**Kick-off: tracked motorbike robot, pin-and-beam construction set**

We supply a toy retailer that reviews its construction range with us every spring. It wants a programmable robot that children from eight build themselves as a low tracked motorbike, with lamps, seat, exhaust, tail fins and handlebar. The pieces will go into later sets, so they must fit what children already own. Plan for 100,000 sets a year.

**Driving**
- Runs on two tracks and turns on the spot.
- At least 0.3 m/s on a level indoor floor with fresh cells. Climbs a 10 degree ramp.
- Ground clearance of at least 10 mm.
- Obeys our existing 2.4 GHz handset and phone app, and stores timed moves. The handset is not part of this job.
- 4.5 V from AAA cells (LR03), for half an hour of driving per set of cells.
- A child will hold a track while it runs. That must do no harm.

**Size**
- Built: within 220 x 170 x 125 mm (length, width, height), and at most 450 g with cells.

**Building**
- The common grid is fixed: hole pitch 8 mm; pin holes 4.9 mm with counterbores 6.2 x 0.8 mm; cross axles 4.8 mm nominal with 1.8 mm arms.
- The child needs no glue and no tools, except for the cell door. No push above 35 N. Everything the child joins must come apart again.
- The handlebar turns by hand at least 25 degrees each way and stays where it is put.

**Rough use**
- Lifted by seat or handlebar, it holds together at twice its weight.
- After a fall of 0.75 m from a table, pieces may come off, but none may break, and it must drive again.
- EN 71-1 and EN IEC 62115 apply. The cells are reached only with a tool, and the door's screw stays in the door.

Processes and suppliers are open.

## Design

**What the floor and the child ask for**

At the 450 g limit the machine weighs 4.4 N, so the lifting case is 9 N. Driven into a doorstep at 0.34 m/s and stopped in 1 mm, it gives 0.5 x 0.45 x 0.34² / 0.001 = 26 N at the bumper. In the 0.75 m fall, a 17 g motor stopped in 1.5 mm pushes with 0.017 x 14.7 / 0.003 = 83 N.

Dry, slack toy tracks waste most of their drive. I allow 30 mN m per sprocket on the level, to be tested. The ramp adds 4.4 x sin 10° / 2 x 19.1 mm = 7 mN m. Turning on the spot with a friction of 0.5 takes 0.5 x 4.4 x 96 / 4 = 53 N mm. Over a track spacing of 112 mm that is 0.47 N, or 9 mN m per sprocket. The worst case is 39 mN m.

**One low box between the tracks**

Turning on the spot means one motor per track; a single motor with steering can't do it. Motors, gears, cells and board share one closed box of 96 x 71.6 x 23.8 mm, with the axles at half its height. Its underside is 12.9 mm above the floor, and the switch's thumb piece comes down to 12.1 mm.

Placing the box above the tracks would free the space between them. But the tracks are 49.6 mm high, the box 23.8 and the body above it 72, which makes 145 mm against the limit of 125. With the box low, the handlebar tops out at 108.7 mm.

**From 11,000 rpm to 170**

The motors are 130-size, 11,000 rpm free and 3.4 mN m stalled at 1 A. They lie lengthwise outside the cell bay, so the drive must turn a corner. A 10-tooth pinion drives a 30-tooth crown gear, then come two stages of 10 to 38: 3 x 3.8² = 43.3 to 1, at an assumed 72%.

- With one spur stage fewer (11.4 to 1, 81%), level running alone would need 30 / (11.4 x 0.81) = 3.2 mN m, almost stall.
- A worm of 43 to 1 would replace the train, but at about 40% it gives 1.9 x 43 x 0.4 = 33 mN m at the current limit below. The ramp needs 37.

Level running takes 30 / (43.3 x 0.72) = 0.96 mN m and 0.28 A per motor. The motor then turns at about 7,900 rpm, and the sprocket at 182. After losses in the driver I count on 170 rpm. Ten teeth at 12 mm give 120 mm a turn, so that is 0.34 m/s.

For the held track, a 0.27 ohm shunt limits each motor to 0.56 A. Jammed, it takes 0.56² x 4.5 = 1.4 W, and the controller stops it after a second. The same limit sets the peak torque: 1.9 x 43.3 x 0.72 = 59 mN m, rated at 58, against the 39 needed. The last mesh then carries 59 / 9.5 = 6.2 N on a 2.2 mm face, about 19 MPa at the tooth root with a form factor of 0.3. Acetal and PA6 alternate along the train, so every mesh pairs unlike plastics.

The steel gear pins stand in closed holes of the lower shell, so one moulding sets their centres. The output gear takes a kit axle directly. A side beam supports that axle again, 12.1 mm from the track's middle.

**A track without a tensioner**

Two runs of 96 mm and one full wheel of 120 mm make 312 mm, exactly 26 links of 12. The loop therefore closes on fixed axles. A sprung idler would add sliding pieces for the child to set. The price is slack: 2.2 mm stubs in 2.5 mm eyes let each hinge give up to 0.15 mm, and the upper run sags about 8 mm. Lugs on the links straddle the wheel's toothed band and keep the track on. The links are acetal, which slides well enough on itself in such lightly loaded hinges but grips a smooth floor poorly.

**Fits that open again**

A pin's 5.25 mm ridge passes a 4.9 mm hole and is ramped both ways; I expect 10 to 15 N in and out. A cross hole grips one pair of the axle's arms by 0.03 mm and leaves the other pair clear, so the wall can spring oval. Pins and axles are acetal, beams and panels ABS. A lamp rim should take an estimated 28 N. The exhaust's rim grips about a fifth more of its axle: 1.2 x 28 = 34 N, so near the limit that only a test can pass it. A beam grips about half as far as a lamp rim, at 14 N. Cross, corner, clamp and split blocks would take 28 N each if they gripped over their whole width. Where one push meets several grips, they add up: 2 x 28 = 56 N for a clamp block on its two axles and for the axle through both corner blocks, 28 + 14 = 42 N for each end of the handlebar, and 2 x 28 + 14 = 70 N for the axle in each roof post. All these are too much for the child. So the blocks grip on 1.9 mm, a quarter of their width, at 28 / 4 = 7 N. That makes 2 x 7 = 14 N for clamp and corner blocks, 7 + 14 = 21 N for the handlebar's ends and 2 x 7 + 14 = 28 N for the roof posts. The price is that a block holds its axle with only about 7 N. The exhaust is therefore pressed together on its axle before the axle goes into its block. Where a tooth goes on an axle that already sits in a block, at 14 N, the child must hold the axle's other end, at the nose with a spare axle from below.

**Frame, body and handlebar**

Two 15-hole beams pin to the corners of the box and carry the idler axles. Two posts on the box's roof carry a double spine, and most panels pin to it. The panels are 1.4 mm arched skins over a beam and an end rib. That is lighter than solid blocks, and the pins still get full-depth holes.

The handlebar stands on a snap-together turntable. Two fingers, 10 mm long and 1.6 thick, spring 0.6 mm over the ring: 1.5 x 1.6 x 0.6 / 10² = 1.4% strain if rigidly clamped, and less because the stirrup under them bends too. Teeth on the fingers rest in twelve flutes, so the bar holds every 30 degrees and nothing stays bent. A friction joint of sprung plastic would creep loose.

**54 shapes to mould**

At 100,000 sets everything plastic is injection moulded. Straight beams part at half their thickness, with their holes along the pull, and need no slides. Cross blocks and panels need side cores, and the blocks' axle holes one from each end. Each colour uses the same tool, and the idler is the sprocket in white. Left and right panels need mirrored tools, except the curved side panel, which fits both sides. The grip's second socket lies at 112.5 degrees to the first; its side core is drawn at that angle along the parting, which takes more room in that tool. The cell contacts are stamped from brass and nickel plated.

**Cells, board and leads**

Three AAA cells lie in series in a bay that opens at the box's underside. The door's M2 screw has a 1.4 mm neck in a 1.7 mm hole: its thread is driven through once and can't fall back out. A clip would save the screw, but it opens without a tool.

The board carries the fuse, the guard against reversed cells, the dual bridge and the 2.4 GHz controller. The slide switch works a transistor that cuts everything. The model shows only the board's switch, lamp and sockets; the rest is still to be laid out. Six leads end in plugs of two sizes, so the cells can't be plugged into a motor's socket. Forks on the cell bay hold the lengthwise runs, and no lead leaves the box. Motors, cells, screws, gear pins, switch and plugs are bought.

**Building and opening**

The factory fits contacts and board, lays in the gears with their pins, slides each motor back into its cradle, plugs in the leads and closes the box with four screws from below. The child then adds side beams and guard, spine, panels, lamps, handlebar, fins, wheels and tracks. For repair, the same four screws free the upper shell with the whole body on it.

**Check against the brief**

- **Speed:** to be tested. It is calculated at 0.34 m/s on fresh cells with an assumed track friction, and will be slower on tired ones.
- **Ramp and turning:** to be tested. The torque is enough if the track friction is as assumed; the grip of acetal on smooth floors is the other doubt. The ramp needs a friction of tan 10° = 0.18, or else rubber pads on the links.
- **Clearance:** met, 12.1 mm against 10.
- **Size:** met, about 193 x 150 x 109 mm against 220 x 170 x 125.
- **Mass:** estimated at 380 g, to be weighed.
- **Half an hour:** about 0.3 Ah from the cells, to be tested.
- **Held track:** limited to 1.4 W per motor; temperature to be tested. The track pulls with up to 59 / 19.1 = 3 N; pinching of fingers at the wheels is to be tested, and would call for a cover.
- **Handset and app:** the radio is planned but not drawn yet; pairing and stored moves are to be tested.
- **Grid:** met for pin holes (4.9 mm), axles (4.75 mm, arms 1.83 mm) and most counterbores (6.2 x 0.8 mm). The pitch is missed by one hole in each of the guard's two lugs, which lies 7 mm from the next instead of 8. No pin of this model uses these two holes, and they must be left out. The track links have the full 6.2 mm, as 5.8 mm would be too narrow for a pin's 6 mm collar. Wheels and cross blocks are 7.8 mm thick at their pin holes, and a pad round each side socket stands 0.1 mm proud of the box; without these the counterbores would be 0.6 to 0.7 mm deep instead of 0.8. On turntable, guard and panels, draft takes up to 0.08 mm off that depth. That misses the fixed size, so these holes need pads too.
- **Pushes below 35 N, and taking apart:** to be tested. With the blocks' short grips, the worst push that adds up on axles is 56 / 4 + 14 = 28 N, at the roof posts, and as much for a fin on its two axles; the exhaust's rim comes nearest to the limit, at 34 N. A beam on three pins would take 3 x 15 = 45 N at once, so it must go on pin by pin. The short grips also quarter the blocks' hold. All joints are to be tested, exhaust rim, hinges and turntable included. None needs glue or a tool.
- **Handlebar:** the range is met, as nothing stops the bar before its click at 30 degrees, against 25. Staying where it is put is met only at steps of 30 degrees, and missed between them. A rubber O-ring in the turntable must brake the bar in place of the teeth and flutes; its squeeze has to be worked out, and its hold tested after long storage.
- **Lifting:** to be tested. The seat lies about 40 mm behind the rear roof pins, so lifting there can load that pair with 9 x 88 / 48 = 17 N, close to the 20 N that it should hold. At the seat's rear edge it is 9 x 108 / 48 = 20 N, with nothing to spare, so a third post in the free roof sockets must share the load. The turntable's snap is the other weak spot.
- **Fall:** to be tested.
- **Standards:** tool-only door met, by its M2 screw. That can't fall through its 1.7 mm hole, but its hold against a pull and the rest are to be tested.
- **Volume:** moulding suits it. The 54 tools are not costed.

One risk stays open: there is no slip clutch, so a blow on a track reaches the gears. Their load in the fall must be worked out, and a clutch added if it is too high.

The trade-offs I accept: there are no seals, so the machine stays indoors. There are no encoders, so timed moves drift with cell voltage and floor.

**A handlebar that only holds in steps, and holes that miss the grid**

The model below has teeth and flutes in its turntable, not the O-ring that the check calls for, its guard still has the two holes off the grid, and the shallow counterbores have no pads yet. All three hold up its release, since each misses something the brief fixes. The third roof post and the rest of the board, radio included, are still to be drawn too.

design.py (build123d, millimetres) builds the pieces and their assembly, and ends with product, the parts list, where each made piece names the folder of its shop programs. Its other words: bodies: what moves as one, the first standing still; joins: how the copies of a body hold; joints: a tree, each at 0 in the pose drawn; holds_by: the pair that keeps a setting, or hand, or load; stops: copies that meet at the end of a range; loops: pins that close a linkage; couples: gears, screws, belts and cables; followers: pushed along until they touch; rolls: how it runs on the floor; cables: drawn only; order: each copy with the way it comes from, and how far; show: about six seconds of the product at work; set: formed after fitting; along: threaded on before the wire is fixed; limp: a chain's hinge; pushed: stays until it is moved on; limbs: a latch, tab or flap that bends as part of its piece; yearly: how many are made in a year; spec: the ratings, loads, sizes and flows of such a product; drives: what moves each axis. Part 1 of 3:

FILE: design.py
"""Tracked motorbike robot, built from a pin-and-beam kit. x runs from the front axle to the tail, -y is its left side."""
import math
from contextlib import contextmanager
from functools import cache

from build123d import *


# ---- The kit's standard faces: 8 mm grid, 4.9 pin hole, 4.8 cross axle
PITCH = 8
BEAM_W, BEAM_T = 7.4, 7.8
HOLE_D, HOLE_TAPER, SEAT_D, SEAT_DEPTH = 4.9, 0.03, 6.2, 0.8
FACE_GAP = (PITCH - BEAM_T) / 2
SOCKET_L = PITCH - FACE_GAP - SEAT_DEPTH  # a pin's ridge snaps in behind this depth
AXLE_D, AXLE_ARM, AXLE_SHORT = 4.75, 1.83, 0.3  # its running clearance comes off the axle
CROSS_D, CROSS_TIGHT_D, CROSS_ARM, CROSS_LAND = 4.85, 4.72, 1.88, 2.4  # one pair of arms grips by its tips; the other pair and all flanks stand clear, so that the wall can spring oval
PIN_D, PIN_BORE, PIN_L = 4.8, 3.1, 7.85
COLLAR_D, COLLAR_T = 6, 1.4
RIDGE_D, RIDGE_W, RIDGE_FROM, RIDGE_RAMP, RIDGE_LAND = 5.25, 3, 7.05, 0.35, 0.05  # a kit is rebuilt: a leg goes in and comes out at 10 to 15 N
FRICTION_D, FRICTION_W = 4.94, 0.8
SLIT_W, SLIT_L, LONG_SLIT_L = 1.2, 6.25, 5.6
SLOT_L, BUMP_D, BUMP_L = 9, 5, 1.2  # the closed slot in a long leg, and the low bump on its walls
BLOCK_T, BLOCK_LAND, WAIST = 7.8, 1.9, 0.45  # a block grips its axle on a short land, as one push can meet several blocks
ARM_D, ARM_FLATS, ARM_L = 7.3, 6.9, 11.9
SCAR_WELL_D, SCAR_WELL_L = 2.4, 0.5  # in the floor of a blind axle socket, for the gate's scar on the axle's end
YOKE_POCKET_D, YOKE_POCKET_X, YOKE_POCKET_Y = 1.4, 4.2, -5.7
LEAD_IN, DRAFT, FINE_DRAFT = 0.3, 1, 0.6
SHUT_OFF, ROOT_R = 3, 0.5  # the lean of an edge along which the halves of a mould meet; the radius at the root of a rib or post
BEND = math.degrees(math.atan2(4, 3))  # bent beams follow the 3-4-5 triangle
GRIP_ANGLE = 112.5

# ---- Running gear
WHEELBASE, TRACK_Y = 12 * PITCH, 7 * PITCH
LINKS, LINK_PITCH, LINK_W, LINK_GAP = 26, 12, 38, 0.8
HINGE_H, PLATE_T, TREAD_H, TREAD_RIB, TREAD_BEVEL = 5.4, 1.2, 1.2, 0.9, 1.5
BAR_R, LUG_R, LUG_Y, LUG_T, LUG_PLAY, SADDLE_H = 1.7, 2.3, 3.7, 1.2, 0.15, 1.8
STUB_D, STUB_L, EYE_D, EYE_BARB = 2.2, 0.8, 2.5, 0.3
SAG, TRACK_START = 8, 107.6  # the first link's bar lies so far along the track from under the front axle
FLEX, SEATED = (-8, 90), 165  # how far a hinge bends outward and inward; how far the first link rides round the sprocket
TEETH, DRUM_R, DRUM_W, DRUM_WALL, BAND_R, BAND_W, NOTCH_R = 10, 16.4, 14, 1.2, 20, 6.6, 2.1
WEB_T, WEB_RING_R = 1.6, 12.2
PITCH_R = LINK_PITCH / 2 / math.sin(math.pi / TEETH)
AXLE_Z = PITCH_R + HINGE_H

# ---- Lamps, exhaust and trim
RIM_R, RIM_L, RIM_SEAT_R, RIM_WELL_R, RIM_WALL, RIM_FLANGE, RIM_HUB_OUT, RIM_WEB_Z = 15.2, 20, 14, 12, 1.3, 2, 1.4, 11.4
HOLDER_D, HOLDER_L, HOLDER_WALL = 15.8, 9.6, 1.3
STUD_D, STUD_TIGHT, STUD_L, LENS_R, LENS_H, LENS_T = 4.8, 0.03, 1.8, 8.1, 2.6, 1.2
TOOTH_L, TOOTH_TIP_R, TOOTH_TIP_H, TOOTH_WALL, TOOTH_STEP = 20.5, 1.7, 1.8, 1.1, 1.2
RING_TEETH, RING_FROM, RING_TO, RING_SKIRT, BASE_R = 28, 5.6, 11.8, 0.6, 11.8
SPIGOT_R, SPIGOT_PLAY, BARB_Z = 4, 0.1, 9.5
FINGER_W, FINGER_T, FINGER_L, FINGER_SLIT, BARB, MOUTH_FLAT, MOUTH_ANGLE = 3.2, 1.6, 10, 1, 0.6, 0.15, 38
CLICKS, CLICK_H, CLICK_L, CLICK_ANGLE, CLICK_PLAY = 12, 0.3, 1.5, 35, 0.04
GEAR_TEETH, EXHAUST_END = 20, 158

# ---- Panels: x along, y across from the high edge, z up from the mounting face
SKIN = 1.4
CROWN_Y, CROWN_R, PANEL_W, PANEL_H, SKIN_W = 2, 28.5, 23.8, 15.9, 22.4
SHORT_OUTLINE = [(17, SKIN_W), (26, 20), (38.5, 3.5), (36.5, 0.1)]
LONG_OUTLINE = [(20, SKIN_W), (47.5, 17), (55.5, 4), (53, 0.1)]
CURVED_L = 7 * PITCH
RECESS_X, RECESS_Y, RECESS_D = 12, 20, 7.6
SEAT_OUTLINE = [(0.1, 0.1), (0.1, 10), (4, 17), (34, 12), (39, 2), (37, 0.1)]
SEAT_H, SEAT_DROP = 7.9, 1.8
FIN_W, FIN_T, FIN_STEP, FIN_R = 23.8, 1.7, 0.8, 22
FIN_TIP, FIN_BELLY, FIN_KNEE, FIN_BACK, FIN_TAIL = (-19.6, -8.9), (-5.2, 6.2), (8.6, 18.2), (16, 16.9), (23, 13)
FIN_RIB = [(4.6, 13.9), (8.3, 11.3), (13, 11.8), (15.4, 16)]
GUARD_W, GUARD_FRONT, GUARD_REAR, GUARD_LOW, GUARD_TOP, GUARD_R, GUARD_WALL = 87.6, -11.9, 11.7, -11.8, 5.5, 4, 1.4
GUARD_LUG_Y, GUARD_HOLES, BUMPER_Y, GUARD_BEVEL = 4.5 * PITCH, (-7, 0, PITCH), 3 * PITCH, 2

# ---- Power box, about its output axis
BOX_FRONT, BOX_REAR, BOX_W, BOX_H, WALL, BOX_CORNER, INNER_CORNER = -84, 12, 71.6, 11.9, 1.5, 2, 1.2
FLOOR = BOX_H - WALL
SIDE_SOCKETS, CORNER_TOP, CORNER_PLAY, BLOCK_CORNER = (-10 * PITCH, PITCH), 3.8, 0.2, 1
TOP_SOCKETS = [(x * PITCH, y * PITCH) for x in (-10, -8, -6, -4) for y in (-1, 1)]  # all over the cell bay
COVER_TOP, COVER_T, CAP_BORE, CAP_PLAY, CAP_WALL, CAP_H = 3.9, 1.2, 7.2, 0.4, 1, 2.5
TIGHT_CAP, SLOTTED_CAP = TOP_SOCKETS[2], TOP_SOCKETS[-1]
MODULE, PINION_Z, WHEEL_Z, CROWN_Z, SHIFT, BACKLASH = 0.5, 10, 38, 30, 0.3, 0.11
CENTRES = MODULE * (PINION_Z + WHEEL_Z) / 2 + 0.03  # a little wide, as moulded gears are set
RATIO = CROWN_Z / PINION_Z * (WHEEL_Z / PINION_Z) ** 2
GEAR_IN, GEAR_OUT, END_PLAY, POST_T, OUTER_POST_T, POST_W, MOUTH = 17.3, 27.2, 0.2, 3, 2, 4.6, 0.4
GEAR_PIN_D, GEAR_PIN_L, PIN_SEAT_D, GEAR_BORE, SLEEVE_R, NOTCH_W = 2, 14, 2.05, 2.1, 2, 2.8
WHEEL_T, MIDDLE_WHEEL_Y, OUTPUT_WHEEL_Y = 2.2, 18, 24.2
CROWN_FACE, CROWN_R_OUT, CROWN_DISC, CROWN_SEAT = (7.4, 8.4), 8.45, 1.3, 0.15
HUB_R, JOURNAL_R, STUB_R, JOURNAL_PLAY, OUTPUT_SOCKET, SCAR_ROOM_D = 3.9, 3.45, 1.6, 0.1, 12, 1.8
OUTPUT_TIGHT_D = 4.68  # the output gear's socket is moulded tighter than the kit's axle holes, as PA6 swells in room air
MOTOR_X, MOTOR_Y, MOTOR_L, MOTOR_D, MOTOR_FLATS = -36, 25.5, 25, 20.1, 15.1  # FA-130 frame
NOSE_D, NOSE_L, CAP_D, CAP_L, SHAFT_D, SHAFT_L, SHAFT_TAIL, KNURL_D = 6.15, 1.6, 10, 2.3, 2, 9.4, 1.3, 2.05
MOTOR_PLAY, NOSE_PLAY, MOTOR_END_PLAY, MOTOR_STOP_Y, MOTOR_STOP_L, MOTOR_STOP_H = 0.1, 0.05, 0.15, 1.5, 5, 3
TAG_Y, TAG_Z, TAG_L = 3.5, 6.5, 2.5
PINION_FROM, PINION_L, RIB_T = 2.5, 4.5, 1.2
CELL_D, CELL_L, CELL_PITCH, CELL_Z = 10.3, 44.3, 10.6, -5.1  # IEC LR03
BAY_X, BAY_L, BAY_W, BAY_ROOF, BAY_WALL = -53.8, 50, 32.2, 0.3, 1.2
STRIP_T, STRIP_H, STRIP_W, STRIP_PLAY, DIMPLE_D, DIMPLE_H, TAB_W, TAB_L, TAB_R = 0.3, 9, 9.4, 0.15, 2, 0.7, 2.4, 3, 0.3
SOLDER_TAG_W, SOLDER_TAG_L = 2.2, 4.5
SPRING_WIRE, SPRING_D, SPRING_COILS, SPRING_FREE = 0.4, 4.3, 4, 8  # the end coil lies on the minus flat of an IEC 60086-2 LR03, 4.3 across at least
SPRING_FITTED = BAY_L - 2 * STRIP_T - DIMPLE_H - CELL_L  # 4 N on the cell, 3 N on the shortest
DOOR_FRONT, DOOR_W, DOOR_T, DOOR_PLAY, DOOR_SCREW_X, DOOR_TAB_Y, DOOR_TAB_W = -80.6, 33.8, 1.5, 0.2, -22.5, 10.6, 5
SCREW_D, SCREW_L, PILOT_D, CLEAR_D, HEAD_ROOM_D, BOSS_D, CUP_H, LAND = 2.2, 6.5, 1.7, 2.4, 4.7, 4.6, 2.4, 1.3
DOOR_SCREW_D, DOOR_SCREW_PITCH, DOOR_SCREW_L, DOOR_THREAD_L, NECK_D, DOOR_HOLE_D = 2, 0.4, 6, 2.3, 1.4, 1.7  # captive, as EN IEC 62115 asks
NUT_AF, NUT_T, NUT_Z, NUT_TIGHT, NUT_POST_D = 4, 1.6, -5.5, 0.04, 6.8  # ISO 4032 M2
CASE_SCREWS = [(x, s * y) for x, y in ((-73, 22.5), (7.6, 19.7)) for s in (-1, 1)]
BOARD_X, BOARD_Z, BOARD_L, BOARD_W, BOARD_T, BOARD_R = -8.5, -3, 36, 27, 1, 1
BOARD_SCREWS, BOARD_RESTS = [(-14, -10), (6, 10)], [(-19, 11), (6, -10)]
SWITCH_X, SWITCH_SIZE, SWITCH_LEG, KNOB_W, KNOB_L, THROW = -4, (8.5, 3.7, 3.6), 2.54, 1.5, 2, 2  # SS-12D00
SLIDER_SIZE, THUMB_SIZE, SLIDER_PLAY = (11, 6.4, 1.2), (3, 3.6), 0.4
LAMP_AT, LAMP_D, LAMP_L, LAMP_LEG, LAMP_WELL_D = (-9, 10), 3, 5.3, 2.54, 4.2  # under the board, beside the switch
LEAD_D, LEAD_HOLE_D, GUIDE_X, GUIDE_Y, GUIDE_FLOOR, GUIDE_TOP = 1, 0.9, -44, 15, 4.3, 8.5
# Two-way top-entry plugs of two sizes, so that the cells can't be put on a motor's socket:
# pitch, the socket's length, its depth behind and before the pins, its height, the height with the plug in, the pins' length under it, their holes
PH, ZH = (2, 5.9, 1.7, 2.8, 6, 8, 3.4, 0.75), (1.5, 4.5, 1.3, 2.2, 4.5, 5.6, 2.7, 0.73)  # JST PH, 2 A; JST ZH, 1 A
SOCKETS = {"cells": (PH, -17.5, 4), "left": (ZH, -23, -9.5), "right": (ZH, -23, 9.5)}
SOCKET_WALL, SOCKET_FLOOR, SOCKET_PIN_D, KEY_W = 0.5, 1, 0.5, 1

SIDES = {"left": -1, "right": 1}
CUT, KEEP = Mode.SUBTRACT, Mode.INTERSECT
ON_BASE = (Align.CENTER, Align.CENTER, Align.MIN)


# ================================================================ Shared features
def turned(points):
    """A solid of revolution about Z through (radius, z)."""
    with BuildPart() as part:
        with BuildSketch(Plane.XZ):
            Polygon(*points, align=None)
        revolve(axis=Axis.Z)
    return part.part


def drafted(outline, z0, z1, angle=FINE_DRAFT):
    """The outline at z0, narrowing toward z1."""
    with BuildPart() as part:
        with BuildSketch(Plane.XY.offset(z0)):
            add(outline)
        extrude(amount=abs(z1 - z0), dir=(0, 0, math.copysign(1, z1 - z0)))
        draft(part.faces() - part.faces().filter_by(Plane.XY), Plane((0, 0, z0), z_dir=(0, 0, z1 - z0)), angle)
    return part.part


def slab(outline, thick, angle=DRAFT):
    """The outline, drafted both ways from its parting at z = 0."""
    with BuildPart() as part:
        add(drafted(outline, 0, thick / 2, angle))
        mirror(about=Plane.XY)
    return part.part


def oblong(x0, x1, y0, y1, radius=0):
    with BuildSketch() as sketch:
        with Locations(((x0 + x1) / 2, (y0 + y1) / 2)):
            Rectangle(abs(x1 - x0), abs(y1 - y0))
        if radius:
            fillet(sketch.vertices(), radius)
    return sketch.sketch


def disc(d, x=0, y=0):
    with BuildSketch() as sketch:
        with Locations((x, y)):
            Circle(d / 2)
    return sketch.sketch


def arms(*lines, width=BEAM_W):
    """Round-ended bars between hole centres."""
    with BuildSketch() as sketch:
        for a, b in lines:
            with Locations(((a[0] + b[0]) / 2, (a[1] + b[1]) / 2)):
                SlotCenterToCenter(math.dist(a, b), width, rotation=math.degrees(math.atan2(b[1] - a[1], b[0] - a[0])))
    return sketch.sketch


def polar(radius, degrees, about=(0, 0)):
    return about[0] + radius * math.cos(math.radians(degrees)), about[1] + radius * math.sin(math.radians(degrees))


@cache
def pin_hole():
    """Kit pin hole along Z, counterbored from both faces."""
    land, out, waist, mouth, seat = BEAM_T / 2 - SEAT_DEPTH, PITCH / 2, (HOLE_D - HOLE_TAPER) / 2, (HOLE_D + HOLE_TAPER) / 2, SEAT_D / 2 - HOLE_TAPER
    half = [(mouth, land), (seat, land), (SEAT_D / 2, out), (0, out)]
    return turned([*[(r, -z) for r, z in reversed(half)], (waist, 0), *half])


@cache
def pin_socket(taper=0):
    """Kit pin hole from a grid face at z = 0 along +Z, for a boss that ends where the ridge snaps in."""
    land, mouth = FACE_GAP + SEAT_DEPTH, (HOLE_D + taper) / 2
    waist = [((HOLE_D - taper) / 2, PITCH / 2)] if taper else []
    return turned([(0, -0.2), (SEAT_D / 2, -0.2), (SEAT_D / 2 - taper, land), (mouth, land), *waist, (mouth, PITCH), (0, PITCH)])


def cross(d, arm, other_d=None):
    """Two bars, d across along X and other_d along Y."""
    with BuildSketch() as sketch:
        for across, angle in ((d, 0), (other_d or d, 90)):
            with BuildSketch():
                Rectangle(2 * across, arm, rotation=angle)
                Circle(across / 2, mode=KEEP)
    return sketch.sketch


@cache
def straight_cross_hole(length=BEAM_T, mouths=(-1, 1), tight=CROSS_TIGHT_D):
    """Kit axle hole along Z, with a lead-in at each mouth."""
    with BuildPart() as part:
        extrude(cross(CROSS_D, CROSS_ARM, tight), amount=length / 2 + FACE_GAP, both=True)
        with Locations(*[Plane((0, 0, way * (length / 2 - LEAD_IN)), z_dir=(0, 0, way)) for way in mouths]):
            Cone(CROSS_ARM * 0.68, CROSS_ARM * 0.68 + LEAD_IN + FACE_GAP, LEAD_IN + FACE_GAP, align=ON_BASE)
    return part.part


@cache
def cross_hole(length=BEAM_T, mouths=(-1, 1), tight=CROSS_TIGHT_D):
    """The same with draft: it grips on a straight land, in its middle or at its blind end, and widens toward each mouth."""
    with BuildPart() as part:
        add(straight_cross_hole(length, mouths, tight))
        for way in mouths:
            land = CROSS_LAND / 2 if len(mouths) == 2 else CROSS_LAND - length / 2
            add(drafted(cross(CROSS_D, CROSS_ARM, tight), way * land, way * (length / 2 + FACE_GAP), -FINE_DRAFT))
    return part.part


@cache
def block_cross_hole(length=BLOCK_T, land=BLOCK_LAND):
    """The axle hole of a block: it grips on a straight land in its middle only, and stands clear of the axle toward both mouths."""
    with BuildPart() as part:
        add(straight_cross_hole(length))
        for way in (-1, 1):
            add(drafted(cross(CROSS_D, CROSS_ARM), way * land / 2, way * (length / 2 + FACE_GAP), -FINE_DRAFT))
    return part.part


def half_tooth(module, teeth, shift, radius):
    """Half the angle that a 20 degree involute tooth takes up at this radius, in radians."""
    pressure = math.radians(20)
    there = math.acos(min(1, module * teeth / 2 * math.cos(pressure) / radius))
    return (math.pi / 2 + 2 * shift * math.tan(pressure)) / teeth + math.tan(pressure) - pressure - math.tan(there) + there


def gear_outline(module, teeth, shift=0, addendum=1, turn=0):
    """Involute teeth, the first at the angle turn."""
    pitch_r = module * teeth / 2
    root, tip, base = pitch_r + module * (shift - 1.25), pitch_r + module * (shift + addendum), pitch_r * math.cos(math.radians(20))
    foot = base if base > root + 0.1 * module else root
    flank = [(r, math.degrees(half_tooth(module, teeth, shift, r) - BACKLASH * module / 2 / pitch_r)) for r in (foot, (foot + tip) / 2, tip)]
    with BuildSketch() as sketch:
        with BuildLine():
            for k in range(teeth):
                a, step, wide = turn + k * 360 / teeth, 360 / teeth, flank[0][1]
                ThreePointArc(*[polar(r, a - h) for r, h in flank])
                Line(polar(tip, a - flank[2][1]), polar(tip, a + flank[2][1]))
                ThreePointArc(*[polar(r, a + h) for r, h in flank])
                if foot > root:
                    Polyline(polar(foot, a + wide), polar(root, a + wide), polar(root, a + step - wide), polar(foot, a + step - wide))
                else:
                    Line(polar(root, a + wide), polar(root, a + step - wide))
        make_face()
    return sketch.sketch


# ================================================================ Beams and cross blocks
def row(count, start=(0, 0), angle=0):
    return [polar(k * PITCH, angle, start) for k in range(count)]


@cache
def coring():
    """The pockets between two neighbouring holes of a beam, in both faces."""
    with BuildSketch() as pocket:
        Rectangle(PITCH / 2, BEAM_W - 1.4)
        with Locations((-PITCH / 2, 0), (PITCH / 2, 0)):
            Circle(SEAT_D / 2 + 0.45, mode=CUT)
    with BuildPart() as part:
        add(drafted(pocket.sketch, BEAM_T / 2, BEAM_T / 2 - SEAT_DEPTH, 2 * DRAFT))
        mirror(about=Plane.XY)
    return part.part


def beam(rows, crosses=()):
    """A beam along rows of hole centres; crosses are the axle holes, each with its angle."""
    holes = {(round(x, 3), round(y, 3)) for line in rows for x, y in line}
    with BuildPart() as part:
        add(slab(arms(*[(line[0], line[-1]) for line in rows]), BEAM_T))
        with Locations(*sorted(h for h in holes if all(math.dist(h, c) > 1 for c, _ in crosses))):
            add(pin_hole(), mode=CUT)
        for centre, angle in crosses:
            with Locations(Location(centre, angle)):
                add(cross_hole(), mode=CUT)
        with Locations(*[Location(((a[0] + b[0]) / 2, (a[1] + b[1]) / 2), math.degrees(math.atan2(b[1] - a[1], b[0] - a[0]))) for line in rows for a, b in zip(line, line[1:])]):
            add(coring(), mode=CUT)
    return part.part


L_ROWS = [row(4), row(2, angle=90)]
T_ROWS = [row(3, (-PITCH, 0)), row(3, angle=-90)]
BENT_ROWS = [row(4, angle=180), row(4, angle=BEND)]


def make_beam_2():
    return beam([row(2)], [((0, 0), 0)])


def make_beam_3():
    return beam([row(3)])


def make_beam_5():
    return beam([row(5)])


def make_beam_7():
    return beam([row(7)])


def make_beam_9():
    return beam([row(9)])


def make_beam_15():
    return beam([row(15)])


def make_l_beam():
    return beam(L_ROWS, [(L_ROWS[0][-1], 0)])


def make_t_beam():
    return beam(T_ROWS)


def make_bent_beam():
    return beam(BENT_ROWS, [(BENT_ROWS[0][-1], 0), (BENT_ROWS[1][-1], BEND)])


def cross_block(holes):
    """A row along X of pin holes (p, along Z) and axle holes (a, along Y). Each end is round about its hole."""
    last, r = (len(holes) - 1) * PITCH, BLOCK_T / 2

    def view(square):
        with BuildSketch() as sketch:
            add(arms(((0, 0), (last, 0)), width=BLOCK_T))
            with Locations(*[(x, 0) for x, kind in ((0, holes[0]), (last, holes[-1])) if kind == square]):
                Rectangle(BLOCK_T + 1, BLOCK_T)
        return sketch.sketch

    with BuildPart() as part:
        add(slab(view("a"), BLOCK_T + 1))
        with BuildSketch(Plane.XZ):
            add(view("p") if "p" in holes[0] + holes[-1] else arms(((0, 0), (last, 0)), width=BLOCK_T))
        extrude(amount=r + 1, both=True, mode=KEEP)
        for x, way, kind in ((0, -1, holes[0]), (last, 1, holes[-1])):
            if kind == "a":  # the waist round an axle hole
                with BuildSketch(Plane.XZ):
                    add(oblong(x - way * 2, x + way * PITCH, -PITCH, PITCH))
                    add(arms(((x, 0), (x - way * PITCH, 0)), width=BLOCK_T - 2 * WAIST), mode=CUT)
                extrude(amount=r - 1.1, both=True, mode=CUT)
        for k, kind in enumerate(holes):
            with Locations(Pos(k * PITCH, 0) * Rot(90 * (kind == "a"), 0, 0)):
                add(block_cross_hole() if kind == "a" else pin_hole(), mode=CUT)
    return part.part


def make_cross_block_2():
    return cross_block("ap")


def make_cross_block_3():
    return cross_block("app")


def make_clamp_block():
    return cross_block("apa")


def make_corner_block():
    """Two pin holes along Z, and an axle hole along X under the first."""
    with BuildSketch() as plan:
        add(arms(((0, 0), (PITCH, 0)), width=BLOCK_T))
        add(oblong(-BLOCK_T / 2, BLOCK_T / 2, 0, -2 * PITCH))
    with BuildPart() as part:
        add(slab(plan.sketch, BLOCK_T + 1))
        with BuildSketch(Plane.YZ):
            add(arms(((-PITCH, 0), (PITCH, 0)), width=BLOCK_T))
        extrude(amount=2 * PITCH, both=True, mode=KEEP)
        with Locations(*row(2)):
            add(pin_hole(), mode=CUT)
        with Locations(Pos(0, -PITCH) * Rot(0, 90, 0)):
            add(block_cross_hole(), mode=CUT)
    return part.part


def make_split_block():
    """Two cheeks with axle holes along X, over an eye with a pin hole along Z."""
    inner, outer, r = PITCH / 2 + FACE_GAP, PITCH - FACE_GAP, BEAM_W / 2
    with BuildSketch() as yoke:
        Polygon((outer, -r + 1), (inner, -r + 1), (inner, -PITCH / 2), (-inner, -PITCH / 2), (-inner, -r + 1), (-outer, -r + 1), (-outer, -r),
                polar(r, 195, (0, -PITCH)), polar(r, -15, (0, -PITCH)), (outer, -r), align=None)
        add(disc(BEAM_T, 0, -PITCH))
    with BuildPart() as part:
        add(slab(yoke.sketch, BEAM_T))
        for side in (-1, 1):
            with BuildPart() as cheek:
                add(slab(oblong(side * inner, side * outer, -r - 1, r + 1), 2 * PITCH, FINE_DRAFT))
                with BuildSketch(Plane.YZ):
                    SlotCenterToCenter(PITCH, BEAM_W, rotation=90)
                extrude(amount=2 * PITCH, both=True, mode=KEEP)
        with Locations((0, -PITCH)):
            add(pin_hole(), mode=CUT)
        for face in (-1, 1):  # coring beside the eye
            with Locations((-YOKE_POCKET_X, YOKE_POCKET_Y), (YOKE_POCKET_X, YOKE_POCKET_Y)):
                add(drafted(disc(YOKE_POCKET_D), face * BEAM_T / 2, face * WEB_T / 2, DRAFT), mode=CUT)
        with Locations(*[Pos(0, 0, z * PITCH / 2) * Rot(0, 90, 0) for z in (-1, 1)]):
            add(block_cross_hole(2 * outer, 2 * inner + BLOCK_LAND), mode=CUT)  # half the land in each cheek
    return part.part


def arm_section():
    """Round, with four narrow flats."""
    with BuildSketch() as sketch:
        Circle(ARM_D / 2)
        Rectangle(ARM_FLATS, ARM_FLATS, rotation=45, mode=KEEP)
    return sketch.sketch


def connector(*angles):
    """A pin hole along Z, with an axle socket on an arm at each angle."""
    with BuildPart() as part:
        add(slab(disc(BLOCK_T), BEAM_T))
        for angle in angles:
            along = Plane.YZ.rotated((0, 0, angle))
            with BuildSketch(along):
                add(arm_section())
            extrude(amount=ARM_L)
            with Locations(along.offset(PITCH)):
                add(straight_cross_hole(mouths=(1,)), mode=CUT)
                add(drafted(disc(SCAR_WELL_D), -PITCH / 2, -PITCH / 2 - SCAR_WELL_L, 10), mode=CUT)
        add(pin_hole(), mode=CUT)
    return part.part


def make_end_connector():
    return connector(0)


def make_grip():
    return connector(0, GRIP_ANGLE)


def make_axle_joiner():
    length = 2 * PITCH - 2 * FACE_GAP
    with BuildPart() as part:
        extrude(arm_section(), amount=length / 2, both=True)
        add(straight_cross_hole(length), mode=CUT)
    return part.part


def bush(length):
    with BuildPart() as part:
        add(turned([(0, 0), (BEAM_W / 2, 0), (BEAM_W / 2 - 0.05, length / 2 - LEAD_IN), (BEAM_W / 2 - LEAD_IN, length / 2), (0, length / 2)]))
        mirror(about=Plane.XY)
        add(cross_hole(length), mode=CUT)
    return part.part


def make_bush():
    return bush(BEAM_T)


def make_half_bush():
    return bush(BEAM_T / 2)


# ================================================================ Pins and axles
def leg_bore(modules):
    """The bore of a leg, which runs out beyond its tip; a long one is drafted."""
    lean = math.tan(math.radians(FINE_DRAFT)) * (modules - 1)
    return turned([(0, 0), (PIN_BORE / 2 - lean * PITCH, 0), (PIN_BORE / 2 + lean * 4 * PITCH, 5 * PITCH), (0, 5 * PITCH)])


@cache
def pin_leg(modules):
    """The leg of a friction pin, from the middle of its collar along +Z. The ridges on its split tip stand out along X, and are ramped both ways."""
    extra, r = (modules - 1) * PITCH, PIN_D / 2
    tip, foot = extra + PIN_L, extra + RIDGE_FROM
    with BuildPart() as part:
        add(turned([(0, 0), (r, 0), (r, foot), (RIDGE_D / 2, foot + RIDGE_RAMP), (RIDGE_D / 2, foot + RIDGE_RAMP + RIDGE_LAND), (r - 0.05, tip), (0, tip)]))
        with BuildSketch():
            Circle(r)
            Rectangle(2 * RIDGE_D, RIDGE_W)
        extrude(amount=tip, mode=KEEP)
        for k in range(modules):  # friction ribs, on the walls that spring in each module
            with BuildSketch(Plane.XY.offset(extra - k * PITCH + PITCH / 2)):
                Circle(FRICTION_D / 2)
                Rectangle(RIDGE_D, FRICTION_W, rotation=90 * k, mode=KEEP)
                Circle(r - 0.2, mode=CUT)
            extrude(amount=PITCH / 3)
        Cylinder(COLLAR_D / 2, COLLAR_T / 2, align=ON_BASE)
        add(leg_bore(modules), mode=CUT)
        with BuildSketch(Plane.XZ):
            with Locations((0, tip)):
                SlotOverall(2 * (LONG_SLIT_L if extra else SLIT_L), SLIT_W, rotation=90)
        extrude(amount=PIN_D, both=True, mode=CUT)
        if extra:  # a closed slot, square to the slit, springs the bump that holds the first beam
            with BuildPart():
                add(turned([(r - 0.2, RIDGE_FROM), (r, RIDGE_FROM), (BUMP_D / 2, RIDGE_FROM + BUMP_L / 3), (r, RIDGE_FROM + BUMP_L), (r - 0.2, RIDGE_FROM + BUMP_L)]))
                Box(RIDGE_W / 2, 2 * BUMP_D, 2 * tip, mode=KEEP)
            extrude(closed_slot(), amount=PIN_D, both=True, mode=CUT)
    return part.part


def closed_slot():
    with BuildSketch(Plane.YZ) as sketch:
        with Locations((0, RIDGE_FROM + BUMP_L / 3)):
            SlotOverall(SLOT_L, SLIT_W, rotation=90)
    return sketch.sketch


def axle(z0, z1):
    r = AXLE_D / 2 + 0.1
    with BuildPart() as part:
        with BuildSketch(Plane.XY.offset(z0)):
            add(cross(AXLE_D, AXLE_ARM))
        extrude(amount=z1 - z0)
        add(turned([(0, z0), (r - 0.7, z0), (r, z0 + 0.7), (r, z1 - 0.7), (r - 0.7, z1), (0, z1)]), mode=KEEP)
    return part.part


def friction_pin(modules):
    with BuildPart() as part:
        add(pin_leg(modules - 1))
        add(pin_leg(1), rotation=(180, 0, 0))
    return part.part


def make_pin():
    return friction_pin(2)


def make_long_pin():
    return friction_pin(3)


def make_axle_pin():
    with BuildPart() as part:
        add(pin_leg(1), rotation=(180, 0, 0))
        with Locations((0, 0, -COLLAR_T / 2)):
            Cylinder(COLLAR_D / 2, COLLAR_T / 2, align=ON_BASE)
        add(axle(-COLLAR_T / 2, PIN_L))
    return part.part


def whole_axle(modules):
    return axle(-(modules * PITCH - AXLE_SHORT) / 2, (modules * PITCH - AXLE_SHORT) / 2)


def make_axle_2():
    return whole_axle(2)


def make_axle_3():
    return whole_axle(3)


def make_axle_5():
    return whole_axle(5)


def make_axle_6():
    return whole_axle(6)


def make_axle_9():
    return whole_axle(9)


# ================================================================ Running gear
def make_track_link():
    """Its drive bar and eyes lie on the Y axis, the stub pins of its ears one pitch along X; the tread faces -Z."""
    x0, x1, mid = LINK_GAP / 2, LINK_PITCH - LINK_GAP / 2, LINK_PITCH / 2
    tread, inside, edge = -HINGE_H, -HINGE_H + TREAD_H + PLATE_T, LINK_W / 2
    lug, ear = LUG_Y + LUG_T, LUG_Y + LUG_T + LUG_PLAY
    notch = LINK_PITCH - BAR_R - LINK_GAP
    with BuildPart() as part:
        with BuildSketch(Plane.YZ.offset(x0)):
            Polygon((-edge, inside), (-edge, inside - 0.9), (TREAD_BEVEL - edge, tread), (edge - TREAD_BEVEL, tread), (edge, inside - 0.9), (edge, inside), align=None)
        extrude(amount=x1 - x0)
        # Tread: two pockets beyond each hole, and a trough between the holes
        with BuildSketch(Plane.XY.offset(tread)):
            for side in (-1, 1):
                for a, b in ((x0 + TREAD_RIB, mid - TREAD_RIB / 2), (mid + TREAD_RIB / 2, x1 - TREAD_RIB)):
                    add(oblong(a, b, side * (PITCH + 1.5), side * (edge - TREAD_BEVEL - TREAD_RIB)))
            add(oblong(BAR_R + 0.5, x1, -ear - 1, ear + 1))
            with Locations((mid, -PITCH), (mid, PITCH)):
                Circle(BEAM_W / 2, mode=CUT)
        extrude(amount=TREAD_H, mode=CUT)
        # Room for the next link's bar
        with BuildSketch(Plane.XY.offset(tread)):
            add(oblong(notch, x1, -ear, ear))
        extrude(amount=HINGE_H, mode=CUT)
        # Drive bar, which runs out as a cleat in the tread
        with BuildSketch(Plane.XZ):
            Circle(BAR_R)
            Polygon((-BAR_R, 0), (0.3 - BAR_R, tread), (BAR_R - 0.1, tread), (BAR_R, inside), (BAR_R, 0), align=None)
        extrude(amount=lug, both=True)
        add(drafted(oblong(-0.55, 0.75, -LUG_Y, LUG_Y), tread, -1.5, 2), mode=CUT)
        # Guide lugs with their eyes, and the ears that spring over the next link's
        with BuildSketch(Plane.XZ.offset(LUG_Y)):
            Circle(LUG_R)
            Polygon((0, inside), (notch, inside), (notch, SADDLE_H - 1), (notch - 1.5, SADDLE_H), (0, SADDLE_H), align=None)
        extrude(amount=LUG_T)
        with BuildSketch(Plane.XZ.offset(lug - 0.4)):
            Polygon((notch - 1, inside), (notch, inside), (notch, SADDLE_H - 1), (notch - 1, SADDLE_H - 0.6), align=None)
        extrude(amount=LUG_PLAY + 0.6)
        with BuildSketch(Plane.XZ.offset(ear)):
            add(disc(2 * LUG_R, LINK_PITCH))
            Polygon((notch - 1, inside), (x1, inside), (x1, SADDLE_H + 0.4), (notch - 1, SADDLE_H - 0.6), align=None)
        extrude(amount=LUG_T)
        with Locations(Plane((LINK_PITCH, -ear, 0), z_dir=(0, 1, 0))):
            add(turned([(0, 0), (STUB_D / 2, 0), (STUB_D / 2, STUB_L - LEAD_IN), (STUB_D / 2 - LEAD_IN, STUB_L), (0, STUB_L)]))
        with BuildSketch(Plane.YZ.offset(notch - 0.8)):  # gusset at the root of the ear
            Polygon((-ear - 0.5, inside), (-ear - LUG_T - 2, inside), (-ear - LUG_T, inside + 2), (-ear - 0.5, inside + 2), align=None)
        extrude(amount=TREAD_RIB)
        mirror(about=Plane.XZ)
        with Locations(*[Plane((0, side * lug, 0), z_dir=(0, -side, 0)) for side in (-1, 1)]):
            Cylinder(EYE_D / 2, STUB_L, align=ON_BASE, mode=CUT)
        with BuildSketch(Plane.YZ):  # the channels that lead the stub pins in from the inside of the track, square to its pull
            floor = ear - STUB_L + EYE_BARB
            Polygon((-ear, 0), (-floor, 0), (-floor, EYE_D / 2 + 0.25), (EYE_BARB - floor, LUG_R + 0.1), (-ear, LUG_R + 0.1), align=None)
            mirror(about=Plane.YZ)
        extrude(amount=STUB_D / 2 + 0.05, both=True, mode=CUT)
        with Locations((mid, -PITCH, tread), (mid, PITCH, tread)):
            Cylinder(HOLE_D / 2, TREAD_H + PLATE_T, align=ON_BASE, mode=CUT)
            Cylinder(SEAT_D / 2, SEAT_DEPTH, align=ON_BASE, mode=CUT)
    return part.part


def make_sprocket():
    """A drum with a notched band; +Z is the side that shows."""
    bore = DRUM_R - DRUM_WALL
    with BuildSketch() as band:
        Circle(BAND_R)
        with PolarLocations(PITCH_R, TEETH):
            Circle(NOTCH_R, mode=CUT)
            Polygon(polar(NOTCH_R, -120), (3, -NOTCH_R - 2.4), (3, NOTCH_R + 2.4), polar(NOTCH_R, 120), align=None, mode=CUT)
    with BuildPart() as part:
        add(slab(band.sketch, BAND_W))
        add(slab(disc(2 * DRUM_R), DRUM_W))
        for side in (-1, 1):
            add(drafted(disc(2 * bore), side * DRUM_W / 2, side * WEB_T / 2, DRAFT), mode=CUT)
        with PolarLocations((BAND_R + bore) / 2, TEETH, start_angle=180 / TEETH):  # coring of the teeth
            add(drafted(oblong(-0.9, 1.1, -1.8, 1.8, 0.6), -BAND_W / 2, BAND_W / 2 - 1.5, DRAFT), mode=CUT)
        add(slab(disc(2 * WEB_RING_R + 1) - disc(2 * WEB_RING_R - 1.4), BEAM_T - 2))
        add(slab(disc(BEAM_W), BEAM_T))
        with PolarLocations(PITCH, 4):
            add(slab(disc(BEAM_T - 0.2), BEAM_T))
            add(pin_hole(), mode=CUT)
        with BuildSketch():  # windows between the pin holes
            Circle(WEB_RING_R - 1.1)
            Circle(BEAM_W / 2 + 2.6, mode=CUT)
            with PolarLocations(PITCH, 4):
                Circle(BLOCK_T / 2 + 0.4, mode=CUT)
        extrude(amount=WEB_T, both=True, mode=CUT)
        add(cross_hole(), mode=CUT)
    return part.part


# ================================================================ Lamps, turntable and trim
def make_rim():
    """Wheel rim, used for the lamps and the exhaust; its deep side faces +Z."""
    step, lip, bore, web = 2 * RIM_FLANGE, RIM_SEAT_R - RIM_WALL, RIM_WELL_R - RIM_WALL, RIM_WEB_Z - WEB_T
    hub = RIM_WEB_Z + RIM_HUB_OUT
    outside = [(RIM_R, 0), (RIM_R, RIM_FLANGE - 0.2), (RIM_SEAT_R, RIM_FLANGE), (RIM_SEAT_R, step), (RIM_WELL_R, step + 0.4)]
    with BuildPart() as part:
        with BuildSketch(Plane.XZ) as section:
            Polygon(*outside, *[(r, RIM_L - z) for r, z in reversed(outside)],
                    (lip, RIM_L), (lip - 0.1, RIM_L - 2.7), (bore, RIM_L - 3.1), (bore - 0.1, RIM_WEB_Z), (0, RIM_WEB_Z),
                    (0, -RIM_HUB_OUT), (BEAM_W / 2 - 0.15, -RIM_HUB_OUT), (BEAM_W / 2, web), (bore - 0.1, web), (bore, 3.1), (lip - 0.1, 2.7), (lip, 0), align=None)
            fillet([v for v in section.vertices() if 0 < v.X < lip and min(abs(v.Y - z) for z in (2.7, web, RIM_WEB_Z, RIM_L - 2.7)) < 0.1], RIM_WALL / 2)
        revolve(axis=Axis.Z)
        with BuildSketch(Plane.XY.offset(step - 0.5)):
            with PolarLocations(RIM_SEAT_R - 0.1, 4):  # ribs across the well, as high as the seats
                Rectangle(RIM_SEAT_R - RIM_WELL_R + 0.5, RIB_T, align=(Align.MAX, Align.CENTER))
        extrude(amount=RIM_L - 2 * step + 1)
        with Locations((0, 0, hub / 2 - RIM_HUB_OUT)):
            add(straight_cross_hole(hub), mode=CUT)
    return part.part


STUDS = [(x * PITCH / 2, y * PITCH / 2) for x in (-1, 1) for y in (-1, 1)]


def stud_seats():
    """The seats of the lens's studs, which notch the holder's wall."""
    with BuildSketch(Plane.XY.offset(HOLDER_L - STUD_L - 0.3)) as sketch:
        with Locations(*STUDS):
            Circle((STUD_D - STUD_TIGHT) / 2)
        with PolarLocations(HOLDER_D / 2 - 0.6, len(STUDS), start_angle=45):
            Rectangle(2.4, STUD_D - 0.8)
    return sketch.sketch


def make_lamp_holder():
    """Round brick with an axle hole; the lens's studs press into its open end."""
    with BuildPart() as part:
        add(drafted(disc(HOLDER_D), HOLDER_L, 0, DRAFT))
        add(drafted(disc(HOLDER_D - 2 * HOLDER_WALL), HOLDER_L, HOLDER_WALL, DRAFT), mode=CUT)
        add(drafted(disc(BEAM_W + 0.2), 0, HOLDER_L, DRAFT))
        extrude(stud_seats(), amount=STUD_L + 1, mode=CUT)
        with Locations((0, 0, HOLDER_L / 2)):
            add(cross_hole(HOLDER_L), mode=CUT)
    return part.part


def make_lens():
    r, edge = LENS_R, 1
    with BuildPart() as part:
        with BuildSketch(Plane.XZ):
            with BuildLine():
                Polyline((r - 4, LENS_H), (0, LENS_H), (0, LENS_H - LENS_T), (2.8, LENS_H - LENS_T), (3.1, 0), (r, 0), (r, edge))
                RadiusArc((r, edge), (r - 4, LENS_H), -6)
            make_face()
        revolve(axis=Axis.Z)
        with BuildSketch():
            with Locations(*STUDS):
                Circle(STUD_D / 2)
                Circle(STUD_D / 2 - 1.05, mode=CUT)
        extrude(amount=-STUD_L)
    return part.part


def blade(inset, start):
    """The body of a tooth, from start along X."""
    base, top, tip = -BEAM_T / 2, BEAM_T / 2 - TOOTH_STEP, TOOTH_L - TOOTH_TIP_R
    r0, r1 = BEAM_W / 2 - inset, TOOTH_TIP_R - inset
    lean = 90 - math.degrees(math.asin((r0 - r1) / tip))
    with BuildSketch() as plan:
        with BuildLine():
            for side in (-1, 1):
                Line(polar(r0, side * lean), polar(r1, side * lean, (tip, 0)))
            ThreePointArc(polar(r0, lean), (-r0, 0), polar(r0, -lean))
            ThreePointArc(polar(r1, lean, (tip, 0)), (tip + r1, 0), polar(r1, -lean, (tip, 0)))
        make_face()
    with BuildPart() as part:
        add(drafted(plan.sketch, base, top, DRAFT))
        with BuildSketch(Plane.XZ):
            with BuildLine():
                Polyline((TOOTH_L + 0.5, base + TOOTH_TIP_H - 0.4 - inset), (TOOTH_L + 0.5, base), (start, base), (start, top - inset), (BEAM_W / 2 + 0.3, top - inset))
                RadiusArc((BEAM_W / 2 + 0.3, top - inset), (TOOTH_L + 0.5, base + TOOTH_TIP_H - 0.4 - inset), 40)
            make_face()
        extrude(amount=PITCH, both=True, mode=KEEP)
    return part.part


def make_tooth():
    """A pointed blade along X, hollow underneath, on a boss whose axle hole has a round mouth."""
    slope = math.degrees(math.asin((BEAM_W / 2 - TOOTH_TIP_R) / (TOOTH_L - TOOTH_TIP_R)))
    with BuildPart() as part:
        add(blade(0, -PITCH))
        add(drafted(disc(BEAM_W - 0.3), BEAM_T / 2 - 2 * TOOTH_STEP, BEAM_T / 2, DRAFT))
        add(blade(TOOTH_WALL, BEAM_W / 2), mode=CUT)
        add(cross_hole(), mode=CUT)
        add(drafted(disc(HOLE_D + 0.1), BEAM_T / 2, BEAM_T / 2 - SEAT_DEPTH), mode=CUT)
        for side in (-1, 1):  # two fine grooves along each flank
            for z, length in ((-1.8, 10), (0.6, 6)):
                with Locations(Rot(0, 0, -side * slope) * Pos(5 + length / 2, side * (BEAM_W / 2 + 0.3), z)):
                    Box(length, 1, 0.5, mode=CUT)
    return part.part


def turntable_lugs(z, root):
    """Two lugs with pin holes along Y at height z, standing on the face at root."""
    way = math.copysign(1, z - root)
    with BuildPart() as part:
        with Locations((-PITCH, 0), (PITCH, 0)):
            add(drafted(oblong(-BEAM_W / 2, BEAM_W / 2, -BEAM_T / 2, BEAM_T / 2), root, z + way * PITCH / 2))
        with BuildSketch(Plane.XZ):
            add(arms(*[((x, z), (x, root - way)) for x in (-PITCH, PITCH)], width=BEAM_W + 0.02))
        extrude(amount=PITCH, both=True, mode=KEEP)
        with Locations(*[Pos(x, 0, z) * Rot(90, 0, 0) for x in (-PITCH, PITCH)]):
            add(pin_hole(), mode=CUT)
    return part.part


FINGER_ROOT, PLATE_TOP = BARB_Z - FINGER_L, RING_FROM - 0.05


def finger_r(z):
    """The radius of the fingers' outer faces, which lean outward up to the barbs."""
    return SPIGOT_R - SPIGOT_PLAY - (BARB_Z - z) * math.tan(math.radians(SHUT_OFF))


def barb_windows():
    """The room outside the fingers: past the stirrup, through the plate and up to the barbs."""
    low, r = FINGER_ROOT - WEB_T, SPIGOT_R + BARB + 0.7
    with BuildSketch() as spigot:
        Circle(finger_r(BARB_Z))
        for side in (-1, 1):  # flats across the mouths of the slits
            Rectangle(2 * r, 2 * (finger_r(BARB_Z) - MOUTH_FLAT), rotation=side * MOUTH_ANGLE, mode=KEEP)
    with BuildPart() as part:
        for half, z0, z1, angle in ((FINGER_W / 2 + FINGER_SLIT + 0.1, PLATE_TOP, low, -FINE_DRAFT), (FINGER_W / 2 + 0.2, PLATE_TOP, BARB_Z, SHUT_OFF)):
            add(drafted(disc(2 * r) & oblong(-half, half, -PITCH, PITCH), z0, z1, angle))
        add(drafted(spigot.sketch, BARB_Z, low, SHUT_OFF), mode=CUT)
    return part.part


def finger_room():
    """The room between the fingers, and the slits beside them."""
    with BuildPart() as part:
        with BuildSketch(Plane.YZ):
            inner = [(finger_r(z) - FINGER_T, z) for z in (FINGER_ROOT, RING_TO)]
            Polygon(*inner, *[(-y, z) for y, z in reversed(inner)], align=None)
        extrude(amount=(FINGER_W + FINGER_SLIT) / 2, both=True)
        for side in (-1, 1):
            add(drafted(oblong(side * FINGER_W / 2, side * (FINGER_W / 2 + FINGER_SLIT), -SPIGOT_R, SPIGOT_R), FINGER_ROOT, RING_TO, -FINE_DRAFT))
    return part.part


def click(play=0):
    """The section of a finger's tooth, toward +Y, or of a flute in the ring's bore."""
    tip, foot, flat = SPIGOT_R + CLICK_H + play, SPIGOT_R - 0.4, 0.1
    half = flat + (tip - foot) / math.tan(math.radians(CLICK_ANGLE))
    with BuildSketch() as sketch:
        Polygon((-half, foot), (half, foot), (flat, tip), (-flat, tip), align=None)
    return sketch.sketch


def make_turntable_base():
    """The ring turns on two rigid cheeks of the spigot. Between them two long fingers rise from a stirrup under the plate.
    They snap over the ring at 0.8% strain, and rest unbent with their teeth in its flutes: it clicks on at about 15 mN m."""
    under, r, top = PITCH / 2 + FACE_GAP, SPIGOT_R - SPIGOT_PLAY, RING_TO - 0.2
    barb, floor = SPIGOT_R + BARB, FINGER_ROOT - WEB_T
    with BuildPart() as part:
        add(turned([(0, BARB_Z), (barb, BARB_Z), (barb, BARB_Z + 0.3), (r - 0.2, top), (0, top)]))
        Box(FINGER_W, 2 * PITCH, 4 * PITCH, mode=KEEP)
        add(turned([(0, floor), (r, floor), (r, BARB_Z + 0.4), (r - LEAD_IN, BARB_Z + 0.9), (0, BARB_Z + 0.9)]))
        add(drafted(oblong(-PITCH / 2 - 0.5, PITCH / 2 + 0.5, -2.9, 2.9), under, floor))
        with BuildSketch(Plane.XY.offset(under)):
            Circle(BASE_R)
        extrude(amount=PLATE_TOP - under)
        add([barb_windows(), finger_room()], mode=CUT)
        with BuildSketch(Plane.XY.offset(BARB_Z)):
            with PolarLocations(0, 2):
                add(click())
        extrude(amount=-CLICK_L)
        add(turntable_lugs(0, under))
    return part.part


def make_turntable_ring():
    pitch_r = RING_TEETH / 2
    with BuildPart() as part:
        with BuildSketch(Plane.XY.offset(RING_FROM - RING_SKIRT)):
            add(gear_outline(1, RING_TEETH))
        extrude(amount=RING_TO - RING_FROM + RING_SKIRT)
        add(turned([(SPIGOT_R + LEAD_IN, RING_FROM), (SPIGOT_R + 1.6, RING_FROM), (SPIGOT_R + 1.8, RING_TO - WEB_T), (BASE_R - 1.2, RING_TO - WEB_T), (BASE_R - 1, RING_FROM),
                    (BASE_R + 0.1, RING_FROM), (BASE_R + 0.1, 0), (pitch_r + 2, 0), (pitch_r + 2, RING_TO - 3.8), (pitch_r - 0.8, RING_TO - 1), (pitch_r - 1.5, RING_TO - 1), (pitch_r - 1.6, RING_TO),
                    (SPIGOT_R, RING_TO), (SPIGOT_R, RING_FROM + LEAD_IN)]), mode=KEEP)
        add(turntable_lugs(2 * PITCH, RING_TO))
        add(drafted(disc(2 * (SPIGOT_R + BARB) + 0.1), BARB_Z - 0.1, 3 * PITCH, -FINE_DRAFT), mode=CUT)  # the shoulder for the barbs
        with BuildSketch():
            with PolarLocations(0, CLICKS):
                add(click(CLICK_PLAY))
        extrude(amount=BARB_Z, mode=CUT)
    return part.part


def make_bevel_gear():
    """Double bevel gear of the kit; here it is the core of the exhaust."""
    r, half = GEAR_TEETH / 2, BEAM_T / 2
    face = [(0, half), (BEAM_W / 2 - 0.1, half), (BEAM_W / 2, WEB_T / 2), (r - 3.6, WEB_T / 2), (r - 3.5, half), (r - 1.6, half), (r + 1.2, 1.2)]
    with BuildPart() as part:
        extrude(gear_outline(1, GEAR_TEETH), amount=half, both=True)
        add(turned([*face, *[(x, -z) for x, z in reversed(face)]]), mode=KEEP)
        add(cross_hole(), mode=CUT)
    return part.part


# ================================================================ Panels
END_HOLES = [(PITCH / 2, 1.5 * PITCH), (PITCH / 2, PITCH / 2), (RECESS_Y, PITCH / 2)]


def crown(inset=0):
    """All that lies under the panels' arched skin, in the section across them."""
    with BuildSketch() as sketch:
        add(disc(2 * (CROWN_R - inset), CROWN_Y, PANEL_H - CROWN_R))
        add(oblong(FACE_GAP, PANEL_W + inset, FACE_GAP, 3 * PITCH), mode=KEEP)
    return sketch.sketch

def along_panel(section, x0, x1):
    with BuildPart() as part:
        with BuildSketch(Plane.YZ.offset(x0)):
            add(section)
        extrude(amount=x1 - x0)
    return part.part


def end_pocket():
    with BuildSketch() as pocket:
        add(crown(SKIN))
        add(oblong(PITCH + 0.2, RECESS_Y - 4.2, 1.3, 3 * PITCH), mode=KEEP)
    return pocket.sketch


@cache
def panel_end():
    """The end rib of a panel, with its pocket; panel() cuts the three lengthwise pin holes round it."""
    with BuildSketch() as section:
        add(crown())
        fillet(section.vertices().group_by(Axis.Y)[0], 3.5)
    with BuildPart() as part:
        add(along_panel(section.sketch, FACE_GAP, PITCH))
        add(drafted(oblong(-PITCH, SOCKET_L + 0.05, 0.05, PANEL_W + 2), PANEL_H + 1, 0, 0.5), mode=KEEP)
        with Locations(Plane.YZ):
            add(drafted(end_pocket(), 0, SOCKET_L - SKIN), mode=CUT)
    return part.part


def panel(outline, side_holes, recesses, ends):
    """An arched skin cut to its outline, over a side beam, end ribs and recessed pin holes."""
    beam_z = 1.5 * PITCH
    with BuildSketch() as side:
        add(arms(((side_holes[0], beam_z), (side_holes[-1], beam_z)), width=BEAM_T))
        add(oblong(side_holes[0] - BEAM_T / 2, side_holes[-1] + BEAM_T / 2, beam_z, 3 * PITCH))
    with BuildPart() as under:
        with BuildSketch(Plane.XZ):
            add(side.sketch)
        extrude(amount=-PITCH)
        add(drafted(oblong(0, CURVED_L, 0.05, SOCKET_L + 0.1), PANEL_H + 1, 0), mode=KEEP)
        with Locations(*[(x, RECESS_Y) for x in recesses]):
            add(drafted(disc(RECESS_D + 2.2), PANEL_H, SOCKET_L - 1.1, DRAFT))
        add(along_panel(crown(SKIN / 2) & oblong(0, SKIN_W - 0.2, 0, PANEL_H), 0, CURVED_L), mode=KEEP)
    with BuildPart() as part:
        with BuildSketch() as plan:
            Polygon((FACE_GAP, FACE_GAP), *reversed(outline), (FACE_GAP, SKIN_W), align=None)
            if len(ends) == 1:
                fillet([v for v in plan.vertices() if v.X > 3 * PITCH], 2.5)
        extrude(amount=PANEL_H + 1)
        add(along_panel(crown(), 0, CURVED_L), mode=KEEP)
        add(along_panel(crown(SKIN), 0, CURVED_L), mode=CUT)
        add(under.part)
        add(panel_end())
        if len(ends) == 2:
            add(panel_end().mirror(Plane.YZ.offset(CURVED_L / 2)))
        with Locations(*[(x, RECESS_Y) for x in recesses]):
            add(drafted(disc(PITCH - FACE_GAP), SOCKET_L, FACE_GAP, 0.8))
            add(drafted(disc(RECESS_D), PANEL_H, SOCKET_L, DRAFT), mode=CUT)
            add(pin_socket(HOLE_TAPER), mode=CUT)
        with Locations(*[Plane((x, 0, beam_z), z_dir=(0, 1, 0)) for x in side_holes], *[Plane((x, y, z), z_dir=(way, 0, 0)) for x, way in ends for y, z in END_HOLES]):
            add(pin_socket(), mode=CUT)
    return part.part


def side_holes(count):
    return [RECESS_X + k * PITCH for k in range(count)]


def other_hand(piece):
    with BuildPart() as part:
        add(piece)
        mirror(about=Plane.XZ, mode=Mode.REPLACE)
    return part.part


@cache
def make_short_panel_a():
    return panel(SHORT_OUTLINE, side_holes(3), [RECESS_X], [(0, 1)])


def make_short_panel_b():
    return other_hand(make_short_panel_a())


@cache
def make_long_panel_a():
    return panel(LONG_OUTLINE, side_holes(4), [RECESS_X], [(0, 1)])


def make_long_panel_b():
    return other_hand(make_long_panel_a())


def make_curved_panel():
    far = CURVED_L - FACE_GAP
    return panel([(far, SKIN_W), (far, FACE_GAP)], side_holes(5), [RECESS_X, CURVED_L - RECESS_X], [(0, 1), (CURVED_L, -1)])


def seat_section(inset):
    with BuildSketch() as sketch:
        with BuildLine():
            Polyline((2.5 * PITCH, SEAT_H - 1.4 * SEAT_DROP - inset), (2.5 * PITCH, -PITCH), (-1, -PITCH), (-1, SEAT_H - inset))
            RadiusArc((-1, SEAT_H - inset), (2.5 * PITCH, SEAT_H - 1.4 * SEAT_DROP - inset), 90)
        make_face()
    return sketch.sketch


@cache
def make_seat_panel_a():
    """A small wing over a beam with three pin holes across and one lengthwise."""
    holes, z = side_holes(3), PITCH / 2
    with BuildPart() as under:
        with BuildSketch(Plane.XZ):
            add(arms(((holes[0], z), (holes[-1], z))))
            add(oblong(holes[0] - BEAM_W / 2, holes[-1] + BEAM_W / 2, z, 2 * PITCH))
        extrude(amount=-PITCH)
        add(drafted(oblong(0, CURVED_L, 0.1, SOCKET_L + 0.05), PITCH, 0), mode=KEEP)
        with BuildPart() as boss:
            with BuildSketch(Plane.YZ):
                add(disc(BEAM_W, z, z))
                add(oblong(z - BEAM_W / 2, z + BEAM_W / 2, z, 2 * PITCH))
            extrude(amount=PITCH)
            add(drafted(oblong(0.1, SOCKET_L + 0.05, z - BEAM_W / 2, z + BEAM_W / 2), PITCH, 0), mode=KEEP)
        add(along_panel(seat_section(SKIN / 2), 0, CURVED_L), mode=KEEP)
    with BuildPart() as part:
        with BuildSketch() as plan:
            Polygon(*reversed(SEAT_OUTLINE), align=None)
            fillet([v for v in plan.vertices() if v.X > 1], 2)
        extrude(amount=PITCH + 1)
        add(along_panel(seat_section(0), 0, CURVED_L), mode=KEEP)
        add(along_panel(seat_section(SKIN), 0, CURVED_L), mode=CUT)
        add(under.part)
        with Locations(*[Plane((x, 0, z), z_dir=(0, 1, 0)) for x in holes], Plane((0, z, z), z_dir=(1, 0, 0))):
            add(pin_socket(), mode=CUT)
    return part.part


def make_seat_panel_b():
    return other_hand(make_seat_panel_a())


FIN_HOLES = row(2, angle=BEND)


def make_fin():
    """A bent blade, drawn in its profile about the lower of its two axle holes. Its tail leaves the rib a step lower."""
    def under(point, degrees):
        return polar(FIN_T, degrees, point)

    root = polar(FIN_STEP, -110, FIN_BACK)
    with BuildSketch() as profile:
        with BuildLine():
            ThreePointArc(FIN_TIP, FIN_BELLY, FIN_KNEE)
            RadiusArc(FIN_KNEE, FIN_BACK, FIN_R)
            Line(FIN_BACK, root)
            RadiusArc(root, FIN_TAIL, FIN_R)
            Line(FIN_TAIL, polar(FIN_T + 0.3, -90, FIN_TAIL))
            ThreePointArc(polar(FIN_T + 0.3, -90, FIN_TAIL), under(root, -110), polar(FIN_T + 0.1, -72, FIN_KNEE))
            ThreePointArc(polar(FIN_T + 0.1, -72, FIN_KNEE), under(FIN_BELLY, -46), under(FIN_TIP, -42))
            Line(under(FIN_TIP, -42), FIN_TIP)
        make_face()
        Polygon(*FIN_RIB, polar(1, -72, FIN_KNEE), align=None)
    with BuildSketch() as pocket:
        Polygon(*FIN_RIB, polar(0.2, -72, FIN_KNEE), align=None)
        offset(amount=-1.3)
    with BuildSketch() as web:
        Polygon(polar(0.8, -46, FIN_BELLY), FIN_HOLES[0], FIN_HOLES[1], polar(0.7, 60, FIN_RIB[1]), polar(0.3, 100, FIN_RIB[0]), align=None)
    with BuildPart() as part:
        add(slab(profile.sketch, FIN_W))
        for side in (-1, 1):
            add(drafted(pocket.sketch, side * FIN_W / 2, side * WEB_T / 2, DRAFT), mode=CUT)
        extrude(web.sketch, amount=WEB_T, both=True)
        add(slab(arms(FIN_HOLES), BEAM_T))
        with Locations(*[Location(hole, BEND) for hole in FIN_HOLES]):
            add(cross_hole(), mode=CUT)
    return part.part
